**Kick-off: camping mug that doubles as a small pot**

Walkers who travel alone carry both a cup and a pot. Our outdoor shops want one piece for both jobs: a mug with a lid and a handle, which boils water on a gas stove and is then drunk from. We plan 50,000 a year.

What it has to do:

- **Water:** boil 400 ml with the lid on, without the water touching the lid.
- **Mass:** no more than 90 g, lid included.
- **Packing:** everything stays together inside a cylinder 100 mm across and 115 mm high.
- **Handle:** room for two fingers, 40 mm high and 25 mm deep. It takes 16 N when the full mug is snatched up. If it moves, it stays where the user leaves it. It can be held bare-handed when the water boils.
- **Lid:** can be lifted bare-handed while hot, by something that reaches at least 12 mm above it. It survives a 5 N tug.
- **Stove:** stands flat on pot supports that touch it anywhere within a 60 mm circle.
- **Drinking:** no cut edge at the lips.
- **Environment:** -30 to 100 °C with water in it, rain, open flame, acid drinks, scouring with sand. Nothing may scratch or burn off into the food. Food-contact rules apply.
- **Cost:** 10 euros at the factory gate, packed.

It needs no seal; it won't be carried full. Material, layout, processes and suppliers are open. Please come back with a design, the reasons for it, and a frank list of what it does less well.

## Design

**1. What the brief loads**

400 ml of water and a 90 g mug weigh 4.8 N, so 16 N is just over three times the working weight. The weight hangs about 40 mm inside the handle's root, so it also tips the mug: the upper fixing is pulled off the wall and the lower one is pushed on to it.

**2. A metal that can stay bare**

Aluminium is light and cheap, but acid drinks attack it bare, and a coating can be scoured off. Stainless steel can stay bare, but this mug in steel of the same thickness would weigh 83 × 7.9 / 4.5 = 146 g. Titanium grade 2 stays bare and makes the mass, so every piece is titanium.

Cup and lid are 0.4 mm sheet and weigh about 71 g; the other pieces add 12 g. In 0.5 mm sheet the total would be 100 g, over the limit.

**3. A body between too wide and too tall**

- A 92 mm body with folded handles that reach 5.6 mm out from the wall on each side packs to 103.2 mm: too wide.
- A 70 mm body needs 106 mm of water depth for 400 ml. With the lid and its ring that packs to about 117 mm: too tall.
- An 80 mm body, 98 mm high, sits between. It holds 479 ml to the brim and 449 ml up to the seated lid.

The heel radius is 6 mm, which leaves a flat base 68 mm across for the stove. The rim is rolled outward into a hollow 3 mm bead, with the cut edge tucked underneath.

**4. A handle that vanishes but does not swing in the hand**

A fixed handle with 25 mm of finger room makes the mug wider than 105 mm. A single loop on one upright hinge folds away, but the full mug can then turn about that hinge. So there are two wire loops, hinged 22.9 mm apart. Each swings out 145° until the grips meet. Squeezed together, they make a triangle with the wall, which swings sideways only if one grip slides past the other.

The arms turn 35° round the wall, so the folded grips lie close to it. Opened, they leave 52 mm between the arms, and at least 30 mm of depth over a 40 mm height.

**5. Hinges without a hole in the pot**

Rivets would pierce the wall and could leak. Instead, two strips of 0.6 mm titanium are spot welded to the outside, one above the other. Each has two raised channels, and the wall closes them behind. A channel is 3.1 mm high for a 3 mm wire. One strap shape serves both heights, so one set of dies makes all four channels; this helps the cost.

The tipping load on the upper strap is 16 × 40 / 37.4 = 17 N, or 8.6 N a channel. Each channel has a weld on both sides, so neither weld is peeled alone.

**6. Wire that is its own spring**

The two stubs of a loop point at each other and reach 4.4 mm into the channels. The grip's corners are overbent by 2.3°, which closes the free loop by about 2.5 mm. Fitted, it loses about 0.3 mm of that to play in the channels and pinches the two straps with an estimated 9.3 N, and that friction is meant to hold the handle at any angle. There is no pin, spring or detent to buy.

- **Fitting:** the straps are laid over the stubs and then welded, so the loop is spread by only 2.5 mm. At an estimated 0.23 mm/N this takes 11 N, and 11 × 39 / 2.65 = 160 MPa. To spring it into welded straps, it would have to be spread by 4.4 + 2.5 = 6.9 mm, with 30 N and at 440 MPa. The channels' flanks lean 18° and the hinges sit 16° from the middle, so a strap goes straight on over both stubs.
- **Lifting:** 8 N a handle adds half to the lower arm's pinch: 9.3 + 4 = 13.3 N on a 39 mm lever. Tipping adds 8.6 N at the lower strap, 18 mm below the middle of the grip: (13.3 × 39 + 8.6 × 18) / 2.65 = 254 MPa. The upper stub stays pinched until a handle carries about 2 × 9.3 = 18.6 N.
- **One handle alone:** this case sets the wire's thickness and hardness. The whole 16 N gives (17.3 × 39 + 17 × 18) / 2.65 = 370 MPa. Annealed wire yields near 350 MPa and would take a set, so the wire is half hard, with 550 MPa yield. A 2.5 mm wire would pinch with only 4.5 N, start to lose its upper stub at 9 N and see (16 × 39 + 17 × 18) / 1.53 = 608 MPa, over its yield.

**7. A lid that centres itself and lets steam out**

A plug wall enters the mouth with 0.6 mm of play on the diameter, and the lid's rolled edge rests on the rim's bead. Steam leaves round the edge, so no pressure builds. The plug reaches 6 mm below the rim, and 400 ml of water stands 10 mm lower still. A cone and a raised centre stiffen the thin sheet.

**8. A lifting ring that stands up by itself**

A fixed knob that reaches 12 mm above the lid would pack to about 112 mm, close to the limit, and need a fastening through the lid or a stud. A triangular ring of 1.5 mm wire folds flat instead. Its base turns in a tunnel under a small welded clip.

The wire's ends meet inside the tunnel and are bent 0.55 mm out of line. Upright, the tunnel gives them 0.25 mm, so they press on its roof and the ring stays up. Flat, they have 0.9 mm of room and lie free.

**Making 50,000 a year**

This volume pays for dies.

- **Cup:** its sheet equals a disc of about 196 mm, 2.5 times the body's diameter. That is too much for one draw, so it is drawn in three stages with two anneals, then trimmed and its rim rolled. A rolled and seamed tube would save dies, but puts a weld seam in the pot.
- **Lid:** drawn to a dish, restruck for centre and trough, trimmed, edge rolled. The plug wall opens 3° toward the top.
- **Straps and clip:** blanked from strip and formed in dies, then tumbled. Bend radii are two thicknesses or more.
- **Handles and ring:** bent on wire formers, then tumbled. The tightest inner radii are 3 mm on the 3 mm wire and 1.25 mm on the ring's 1.5 mm wire. Half-hard titanium may crack there, so trial bends must show whether these radii have to grow. Front and rear handles are mirror images.
- **Bought parts:** none in the mug itself; only sheet, strip and wire. A printed drawstring bag comes with it: 300 × 200 mm of 60 g/m² nylon, sewn double, weighs 3.6 g, and with cord and seams about 5 g.

**Putting it together**

1. Degrease all pieces.
2. Set the cup over a horn electrode. Lay both handles folded against its wall, in a jig that holds their loops spread. Lay the straps over the stubs, with their channels in line, and make four spot welds on each.
3. Lay the ring on the lid, slide the clip over its base, and weld both wings.
4. Blast, pickle and passivate cup and lid, with the handles and the pull ring masked, and rinse out the channels.
5. Check for leaks, rocking, handle friction and the lid's fit; fold, draw the bag shut over mug and lid, and pack.

**Against the brief**

| Target | Verdict |
|---|---|
| 400 ml under the lid | Met for still water: the lid touches it at 449 ml; a rolling boil, with 10 mm of room, is to be tested. If it splashes the lid, the cup must grow, at 0.45 g a millimetre, which lowers the cap on the sheet in the next row |
| 90 g | About 83 g, or 83 + 5 = 88 g with the bag; sheet may come thicker than 0.4 mm, and 0.4 × 73 / 71 = 0.41 mm uses up the last 2 g, so the order must cap it there, and mug and bag are to be weighed |
| 100 × 115 mm packed, staying together | Size met: 91.2 mm over the folded grips, 102 mm over the flat ring, which leaves 13 mm for the bag's gathered neck. Staying together met only in the drawstring bag: without it, only its weight holds the lid on |
| Two fingers, 40 × 25 mm | Met: 30 mm deep over 40 mm |
| 16 N on the handle | Wire met, 254 of 550 MPa with both handles sharing the load and 370 MPa with one handle alone; the hold of one handle alone, welds and thin wall to be tested |
| Handle stays put | To be tested |
| Handle bare-handed at the boil | Missed if the handles are still folded, with their grips within 3 mm of the hot wall. Opened before heating: to be tested; thin wire and small contacts carry little heat |
| Lid hold 12 mm up, bare-handed | Height met: 15.3 mm above the lid's edge. Bare-handed missed if the ring is still folded; lifting it hot by the raised ring is to be tested |
| 5 N tug on the lid | To be tested at the welds |
| Supports within 60 mm | Met cold: flat to 68 mm; warping over the flame is to be tested |
| No cut edge at the lips | Met |
| Temperature, rain, flame, acid, scouring | Bare titanium suits them; to be tested |
| Food contact | To be tested |
| 10 euros | Not costed, so quotes are needed before a verdict; served by one-piece draws, one strap shape, no coating and no bought parts but the bag |

**What I traded away**

- The flat base may warp over a fierce flame. If the test shows it, the base must be made stiffer.
- Nothing centres the open pair of handles but the fingers and friction.
- One handle opened alone goes on to the wall at 180°. Forced further, it pries on strap and wall, and may bend the one and dent the other. What push they stand is still to be worked out.
- If one handle takes the whole 16 N, its upper stub has only 18.6 − 16 = 2.6 N to spare. Bending scatter can use that up; the stub then starts to draw out, and boiling water may fall on the user. Those 2.6 N equal only about 0.3° of the 2.3° overbend, so the overbend must be raised to cover the scatter before release. The hold of one handle alone is to be tested.
- The 3 mm wire takes twice the force to fit that a 2.5 mm one would.
- The stubs sit in their channels while the straps are welded and the cup is blasted and pickled. Stray current may stick a stub, and grit or acid may stay behind; both are to be tested.
- The two handles look alike. Once the straps are welded, a wrong one must be sprung out with 30 N, so the jig must be shaped to refuse it.
- The ring's ends grip by only 0.3 mm, so bending scatter matters. To push the ring fully upright, the lid must be steadied, which burns the fingers when it is hot. The grip must be so soft that the lid stays seated by its own weight; how soft, and whether the ring then still stands, is to be worked out and tested. Folded, the ring lies so close to the hot lid, and the grips to the hot wall, that picking them up burns too, so print on the bag must tell the user to raise the ring and open the handles before heating. Whether you accept such an instruction is an open question to you.
- The lid is loose, and the mug spills if tipped.

The model below leaves out the bag and still has the stiff ring and the 2.3° overbend. I will not release it before both are changed.

design.py (build123d, millimetres) builds the pieces and their assembly, and ends with product, the parts list, where each made piece names the folder of its shop programs.

FILE: design.py
"""Single-wall titanium camping mug, 450 ml, with two folding handles and a lid with a pull ring."""
from math import cos, radians, sin, sqrt, tan

from build123d import *


MATERIAL = "titanium grade 2"  # sheet annealed; wire half hard, 550 MPa yield
WALL = 0.4  # sheet of cup and lid
DENT_D = 2  # the dimple that the electrode leaves at each spot weld
DENT_DEPTH = 0.1

# Cup
CUP_R = 40
CUP_H = 98
HEEL_R = 6  # round a flat base
BEAD_R = 1.5
BEAD_CURL = 305  # hollow, with the cut edge tucked under

# Handles: a jig holds each spread by 2.5 mm while the straps are welded over its stubs
WIRE_D = 3  # so that one handle alone can take the whole load
HANDLE_TOP = 81.7  # centre lines of the arms
HANDLE_BOTTOM = 25.85
KNEE_RISE = 1  # the lower arm slopes up to its stub
STUB_R = 1.5 * WIRE_D
NECK_TOP = 3.9  # from each arm to its strap's edge, where the bend bears in the channel's mouth
NECK_BOTTOM = 3.55
STUB_IN = 4.4  # from there to the tip inside the channel
TIP_CHAMFER = 0.4  # keeps the tip from scraping the wall
BOW_ANGLE = 35  # each arm turns so far round the wall
EAR_TOP = 30  # from the bow's corner to the grip's corners
EAR_BOTTOM = 23
LOOP_R = 15  # of bows and grip corners
EAR_PRELOAD = 2.3  # overbend of the grip's corners: the loop pinches the two straps with about 9.3 N and holds any angle
HINGE_ANGLE = 16  # each hinge from the middle of the straps
HINGE_R = CUP_R + WIRE_D / 2
SWING = 144.6  # from the wall to where the grips meet, when both are opened
FULL_SWING = 180  # one handle alone, until its arms meet the wall again

# Hinge straps
STRAP_T = 0.6
STRAP_SPAN = 64  # degrees round the wall
STRAP_W = 10
STRAP_CORNER = 2.5
STRAP_ROOT_R = 2 * STRAP_T
CHANNEL_H = WIRE_D + 0.1  # its crown is round about the stub
CHANNEL_FLANK = 72  # too steep for the stub to wedge between flank and wall; leans more than HINGE_ANGLE, so a strap goes on over both stubs
STRAP_WELDS = (7, 26)  # degrees from the middle to the spot welds on both sides of a channel
STRAP_HEIGHTS = (HANDLE_TOP - NECK_TOP - STRAP_W / 2, HANDLE_BOTTOM + KNEE_RISE + NECK_BOTTOM + STRAP_W / 2)

# Lid
LID_R = 43
LID_H = 8.5
LID_BEAD_R = 1.2
LID_CURL = 310  # rolled shut against the shoulder
SHOULDER_R = 1.5
PLUG_R = 39.5  # at the top of the taper; 0.6 of play on the diameter in the cup's mouth
PLUG_TAPER = 3
TROUGH_R = 1.2
CONE_FOOT_R = 37
CROWN_R = 27.5
CROWN_H = 7
CROWN_BLEND = 2

# Pull ring
RING_D = 1.5
RING_SIDE = 20
RING_R = 2
RING_GAP = 0.4  # between the wire's ends, inside the tunnel
RING_PRELOAD = 5  # overbend of the lower corners: upright, the ends press on the tunnel's roof and keep the ring up
RING_FOLD = 85  # each way from upright, until it lies on the clip

# Ring clip
CLIP_T = 0.5
CLIP_L = 15
CLIP_W = 12.5
CLIP_CORNER = 2
CLIP_ROOT_R = 2 * CLIP_T
CLIP_WELD = 5  # spot welds from the middle
TUNNEL_H = RING_D + 0.25
TUNNEL_R = 1.25  # wider than high: the ends of the flat ring lie free, so it lifts without tipping the lid
TUNNEL_FLANK = 45

CUP_TURN = 172
LID_AT = Vector(47, -72)
LID_TURN = 28
RING_LEAN = 6
LID_LIFT = 110  # clear above the rim
BEADS_APART = (LID_R - LID_BEAD_R) - (CUP_R - WALL + BEAD_R)
LID_SEAT = CUP_H - BEAD_R + sqrt((BEAD_R + LID_BEAD_R) ** 2 - BEADS_APART**2) - (LID_H - LID_BEAD_R)  # bead on bead


def polar(r, angle):
    return Vector(r, 0).rotate(Axis.Z, angle)


def cup_line():
    """Base, heel and wall, in the middle of the sheet."""
    half = WALL / 2
    with BuildLine() as line:
        FilletPolyline((0, half), (CUP_R - half, half), (CUP_R - half, CUP_H - BEAD_R), radius=HEEL_R - half)
    return line.wire()


def lid_line():
    """Crown, cone, trough, plug wall and shoulder, in the middle of the sheet."""
    half = WALL / 2
    crown, top = CROWN_H - half, LID_H - half
    foot_r = PLUG_R - half - (top - half) * tan(radians(PLUG_TAPER))
    with BuildLine() as line:
        FilletPolyline((0, crown), (CROWN_R, crown), (CONE_FOOT_R, half), (foot_r, half), (PLUG_R - half, top), (LID_R - LID_BEAD_R, top),
                       radius=[CROWN_BLEND, CROWN_BLEND, TROUGH_R - half, SHOULDER_R - half])
    return line.wire()


def rolled_shell(line, bead_r, curl):
    """Sheet of revolution along a line, with its edge rolled outward."""
    with BuildPart() as shell:
        with BuildSketch(Plane.XZ):
            with BuildLine():
                add(line)
                JernArc(line @ 1, line % 1, bead_r - WALL / 2, -curl)
            trace(line_width=WALL)
        revolve(axis=Axis.Z)
    return shell.part


def make_cup():
    return rolled_shell(cup_line(), BEAD_R, BEAD_CURL)


def make_lid():
    return rolled_shell(lid_line(), LID_BEAD_R, LID_CURL)


def ridge(height, crown_r, flank):
    """The room under a channel that stands on x = 0: sloping sides and a round crown."""
    apex = height + crown_r * (1 / cos(radians(flank)) - 1)
    half = (apex + 1) / tan(radians(flank))
    with BuildSketch() as room:
        Polygon((-1, -half), (apex, 0), (-1, half), align=None)
        fillet(room.vertices().sort_by(Axis.X)[-1], crown_r)
    return room.sketch


def dent():
    """A weld dimple in a face at x = 0."""
    r = (DENT_D**2 / 4 + DENT_DEPTH**2) / (2 * DENT_DEPTH)
    return Pos(r - DENT_DEPTH, 0) * Solid.make_sphere(r)


def strap_seat():
    """What a strap lies on: the cup's wall, with a ridge at each hinge."""
    with BuildSketch() as seat:
        Circle(CUP_R)
        with PolarLocations(CUP_R, 2, -HINGE_ANGLE, 2 * HINGE_ANGLE, endpoint=True):
            add(ridge(CHANNEL_H, CHANNEL_H / 2, CHANNEL_FLANK))
        roots = [v for v in seat.vertices() if abs(Vector(v).length - CUP_R) < 0.01 and abs(v.Y) > 1]
        fillet(roots, STRAP_ROOT_R + STRAP_T)
    return seat.sketch


def clip_seat():
    """What the clip lies on: the lid's crown at x = 0, with a ridge for the ring."""
    with BuildSketch() as seat:
        Rectangle(CLIP_L, 2 * CLIP_L, align=(Align.MAX, Align.CENTER))
        add(ridge(TUNNEL_H, TUNNEL_R, TUNNEL_FLANK))
        roots = seat.vertices().filter_by_position(Axis.X, -0.01, 0.01).sort_by(Axis.Y)[1:-1]
        fillet(roots, CLIP_ROOT_R + CLIP_T)
    return seat.sketch


def saddle(seat, dents, thickness, length, width, corner):
    """Strip formed over a seat: it faces +x, and its channels run along z."""
    with BuildPart() as strip:
        with BuildSketch():
            offset(seat, thickness)
            add(seat, mode=Mode.SUBTRACT)
        extrude(amount=width, both=True)
        with BuildSketch(Plane.YZ):
            RectangleRounded(length, width, corner)
        extrude(amount=2 * CUP_R, mode=Mode.INTERSECT)
        add(dents, mode=Mode.SUBTRACT)
    return strip.part


def make_strap():
    dents = [Rot(0, 0, side * angle) * Pos(CUP_R + STRAP_T, 0) * dent() for side in (-1, 1) for angle in STRAP_WELDS]
    across = 2 * (CUP_R + STRAP_T) * sin(radians(STRAP_SPAN / 2))
    with BuildPart() as strap:
        add(saddle(strap_seat(), dents, STRAP_T, across, STRAP_W, STRAP_CORNER))
        with BuildSketch():  # ends square to the sheet, as blanked
            Polygon((0, 0), polar(2 * CUP_R, -STRAP_SPAN / 2), polar(2 * CUP_R, STRAP_SPAN / 2), align=None)
        extrude(amount=STRAP_W, both=True, mode=Mode.INTERSECT)
    return strap.part


def make_clip():
    dents = [Pos(CLIP_T, side * CLIP_WELD) * dent() for side in (-1, 1)]
    return saddle(clip_seat(), dents, CLIP_T, CLIP_L, CLIP_W, CLIP_CORNER)


def handle_path(side):
    """Corners and bend radii of a handle whose hinge is the z axis; side 1 folds toward +y."""
    top, bottom = Vector(0, 0, HANDLE_TOP), Vector(0, 0, HANDLE_BOTTOM)
    knee = bottom + (0, 0, KNEE_RISE)
    bow = Vector(0, side * HINGE_R * tan(radians(BOW_ANGLE / 2)))
    way = polar(1, side * (90 + BOW_ANGLE))
    corners = [top - (0, 0, NECK_TOP + STUB_IN), top, top + bow, top + bow + way * EAR_TOP,
               bottom + bow + way * EAR_BOTTOM, bottom + bow, knee, knee + (0, 0, NECK_BOTTOM + STUB_IN)]
    return corners, [STUB_R, *[LOOP_R] * 4, STUB_R]


def ring_path():
    """Corners and bend radii of the triangle, whose base is the y axis."""
    half, apex = RING_SIDE / 2, RING_SIDE * sin(radians(60))
    corners = [(0, RING_GAP / 2, 0), (0, half, 0), (0, 0, apex), (0, -half, 0), (0, -RING_GAP / 2, 0)]
    return [Vector(corner) for corner in corners], [RING_R] * 3


def bent_wire(d, corners, radii, tip=0):
    with BuildPart() as wire:
        with BuildLine():
            FilletPolyline(corners, radius=radii)
        with BuildSketch(Plane(corners[0], z_dir=corners[1] - corners[0])):
            Circle(d / 2)
        sweep()
        if tip:
            chamfer(wire.faces().filter_by(GeomType.PLANE).edges(), tip)
    return wire.part


def make_front_handle():
    return bent_wire(WIRE_D, *handle_path(1), TIP_CHAMFER)


def make_rear_handle():
    return bent_wire(WIRE_D, *handle_path(-1), TIP_CHAMFER)  # mirror image of the front one


def make_ring():
    return bent_wire(RING_D, *ring_path())


if __name__ == "__main__":
    on_cup = Rot(0, 0, CUP_TURN)
    front_hinge = on_cup * Rot(0, 0, HINGE_ANGLE) * Pos(HINGE_R, 0)
    rear_hinge = on_cup * Rot(0, 0, -HINGE_ANGLE) * Pos(HINGE_R, 0)
    on_lid = Pos(LID_AT) * Rot(0, 0, LID_TURN)
    ring_hinge = on_lid * Pos(0, 0, CROWN_H + RING_D / 2)
    strap = make_strap()
    assembly = Compound(children=[
        on_cup * make_cup(),  # Cup-1
        *[on_cup * Pos(0, 0, z) * strap for z in STRAP_HEIGHTS],  # Hinge strap
        front_hinge * make_front_handle(),  # Front handle-1
        rear_hinge * make_rear_handle(),  # Rear handle-1
        on_lid * make_lid(),  # Lid-1
        on_lid * Pos(0, 0, CROWN_H) * Rot(90, 0, 90) * make_clip(),  # Ring clip-1
        ring_hinge * Rot(0, RING_LEAN, 0) * make_ring(),  # Pull ring-1
    ])

    titanium = {"material": MATERIAL, "finish": "titanium"}
    blasted = {"material": MATERIAL, "finish": "matte blasted titanium"}
    ring_ends = [-RING_FOLD - RING_LEAN, RING_FOLD - RING_LEAN]
    product = {
        "name": "Titanium camping mug with folding handles and lid",
        "yearly": 50000,
        "pieces": {
            "Cup": {"folder": "cup", **blasted},
            "Hinge strap": {"folder": "hinge_strap", **blasted},
            "Front handle": {"folder": "front_handle", **titanium},
            "Rear handle": {"folder": "rear_handle", **titanium},
            "Lid": {"folder": "lid", **blasted},
            "Ring clip": {"folder": "ring_clip", **blasted},
            "Pull ring": {"folder": "pull_ring", **titanium},
        },
        "bodies": {
            "cup": ["Cup-1", "Hinge strap-1", "Hinge strap-2"],
            "front handle": ["Front handle-1"],
            "rear handle": ["Rear handle-1"],
            "lid": ["Lid-1", "Ring clip-1"],
            "ring": ["Pull ring-1"],
        },
        "joins": [  # resistance spot welds: four on each strap, two on the clip
            ["Hinge strap-1", "Cup-1", "weld"],
            ["Hinge strap-2", "Cup-1", "weld"],
            ["Ring clip-1", "Lid-1", "weld"],
        ],
        "joints": [
            # Each handle is held by its pinch on both straps; holds_by names the upper one
            {"name": "front", "type": "hinge", "on": "cup", "moves": "front handle", "at": front_hinge.position, "axis": [0, 0, -1],
             "range": [0, FULL_SWING], "holds_by": ["Front handle-1", "Hinge strap-1"]},
            {"name": "rear", "type": "hinge", "on": "cup", "moves": "rear handle", "at": rear_hinge.position, "axis": [0, 0, 1],
             "range": [0, FULL_SWING], "holds_by": ["Rear handle-1", "Hinge strap-1"]},
            {"name": "lid", "type": "turn-slide", "on": "cup", "moves": "lid", "at": LID_AT / 2, "axis": [0, 0, 1],
             "range": {"slide": [0, LID_LIFT], "turn": [0, 180]}, "after": {"lid.slide": LID_LIFT}, "loose": True},
            {"name": "ring", "type": "hinge", "on": "lid", "moves": "ring", "at": ring_hinge.position, "axis": polar(1, LID_TURN + 90),
             "range": ring_ends, "holds_by": ["Pull ring-1", "Ring clip-1"]},
        ],
        "stops": [  # of each joint alone; opened together, the handles stop on each other at SWING
            *[{"joint": "front", "at": end, "between": ["Front handle-1", "Cup-1"]} for end in (0, FULL_SWING)],
            *[{"joint": "rear", "at": end, "between": ["Rear handle-1", "Cup-1"]} for end in (0, FULL_SWING)],
            *[{"joint": "ring", "at": end, "between": ["Pull ring-1", "Ring clip-1"]} for end in ring_ends],
        ],
        "order": [  # a jig holds the handles on the wall; the straps go over their stubs and are welded; then the cup is blasted and cleaned
            {"put": ["Cup-1"]},
            {"put": ["Front handle-1"], "from": polar(1, CUP_TURN + 45), "travel": 30},
            {"put": ["Rear handle-1"], "from": polar(1, CUP_TURN - 45), "travel": 30},
            {"put": ["Hinge strap-1", "Hinge strap-2"], "from": polar(1, CUP_TURN), "travel": 30},
            {"group": "lid", "steps": [
                {"put": ["Lid-1"]},
                {"put": ["Pull ring-1"], "from": [0, 0, 1], "travel": 20},
                {"put": ["Ring clip-1"], "path": [[0, 0, 2], polar(20, LID_TURN) + (0, 0, 2)]},  # in through the triangle
            ]},
            {"put": ["@lid"], "from": [0, 0, 1], "travel": LID_LIFT},
        ],
        "show": [
            {"move": {"front": SWING, "rear": SWING}, "seconds": 1.5},
            {"move": {"lid.slide": LID_LIFT}, "seconds": 1},
            {"move": {"lid.turn": 180}, "seconds": 1.2},
            {"move": {"lid.slide": LID_SEAT}, "seconds": 0.7},
            {"move": {"ring": ring_ends[1]}, "seconds": 0.8},
            {"move": {"front": 0, "rear": 0}, "seconds": 1.2},
        ],
        "carries": [{"on": ["Cup-1"], "newtons": 5}],  # full of water
        "spec": {
            "size": [None, None, CUP_H], "grams": 83, "use": "outdoor, wet", "celsius": [-30, 100],  # mass with the lid, within a tenth
            "loads": [  # three times the filled weight on the two grips, and a finger's pull on the ring
                {"on": "Front handle-1", "newtons": 8, "way": [0, 0, 1]},
                {"on": "Rear handle-1", "newtons": 8, "way": [0, 0, 1]},
                {"on": "Pull ring-1", "newtons": 5, "way": [0, 0, 1]},
            ],
        },
    }
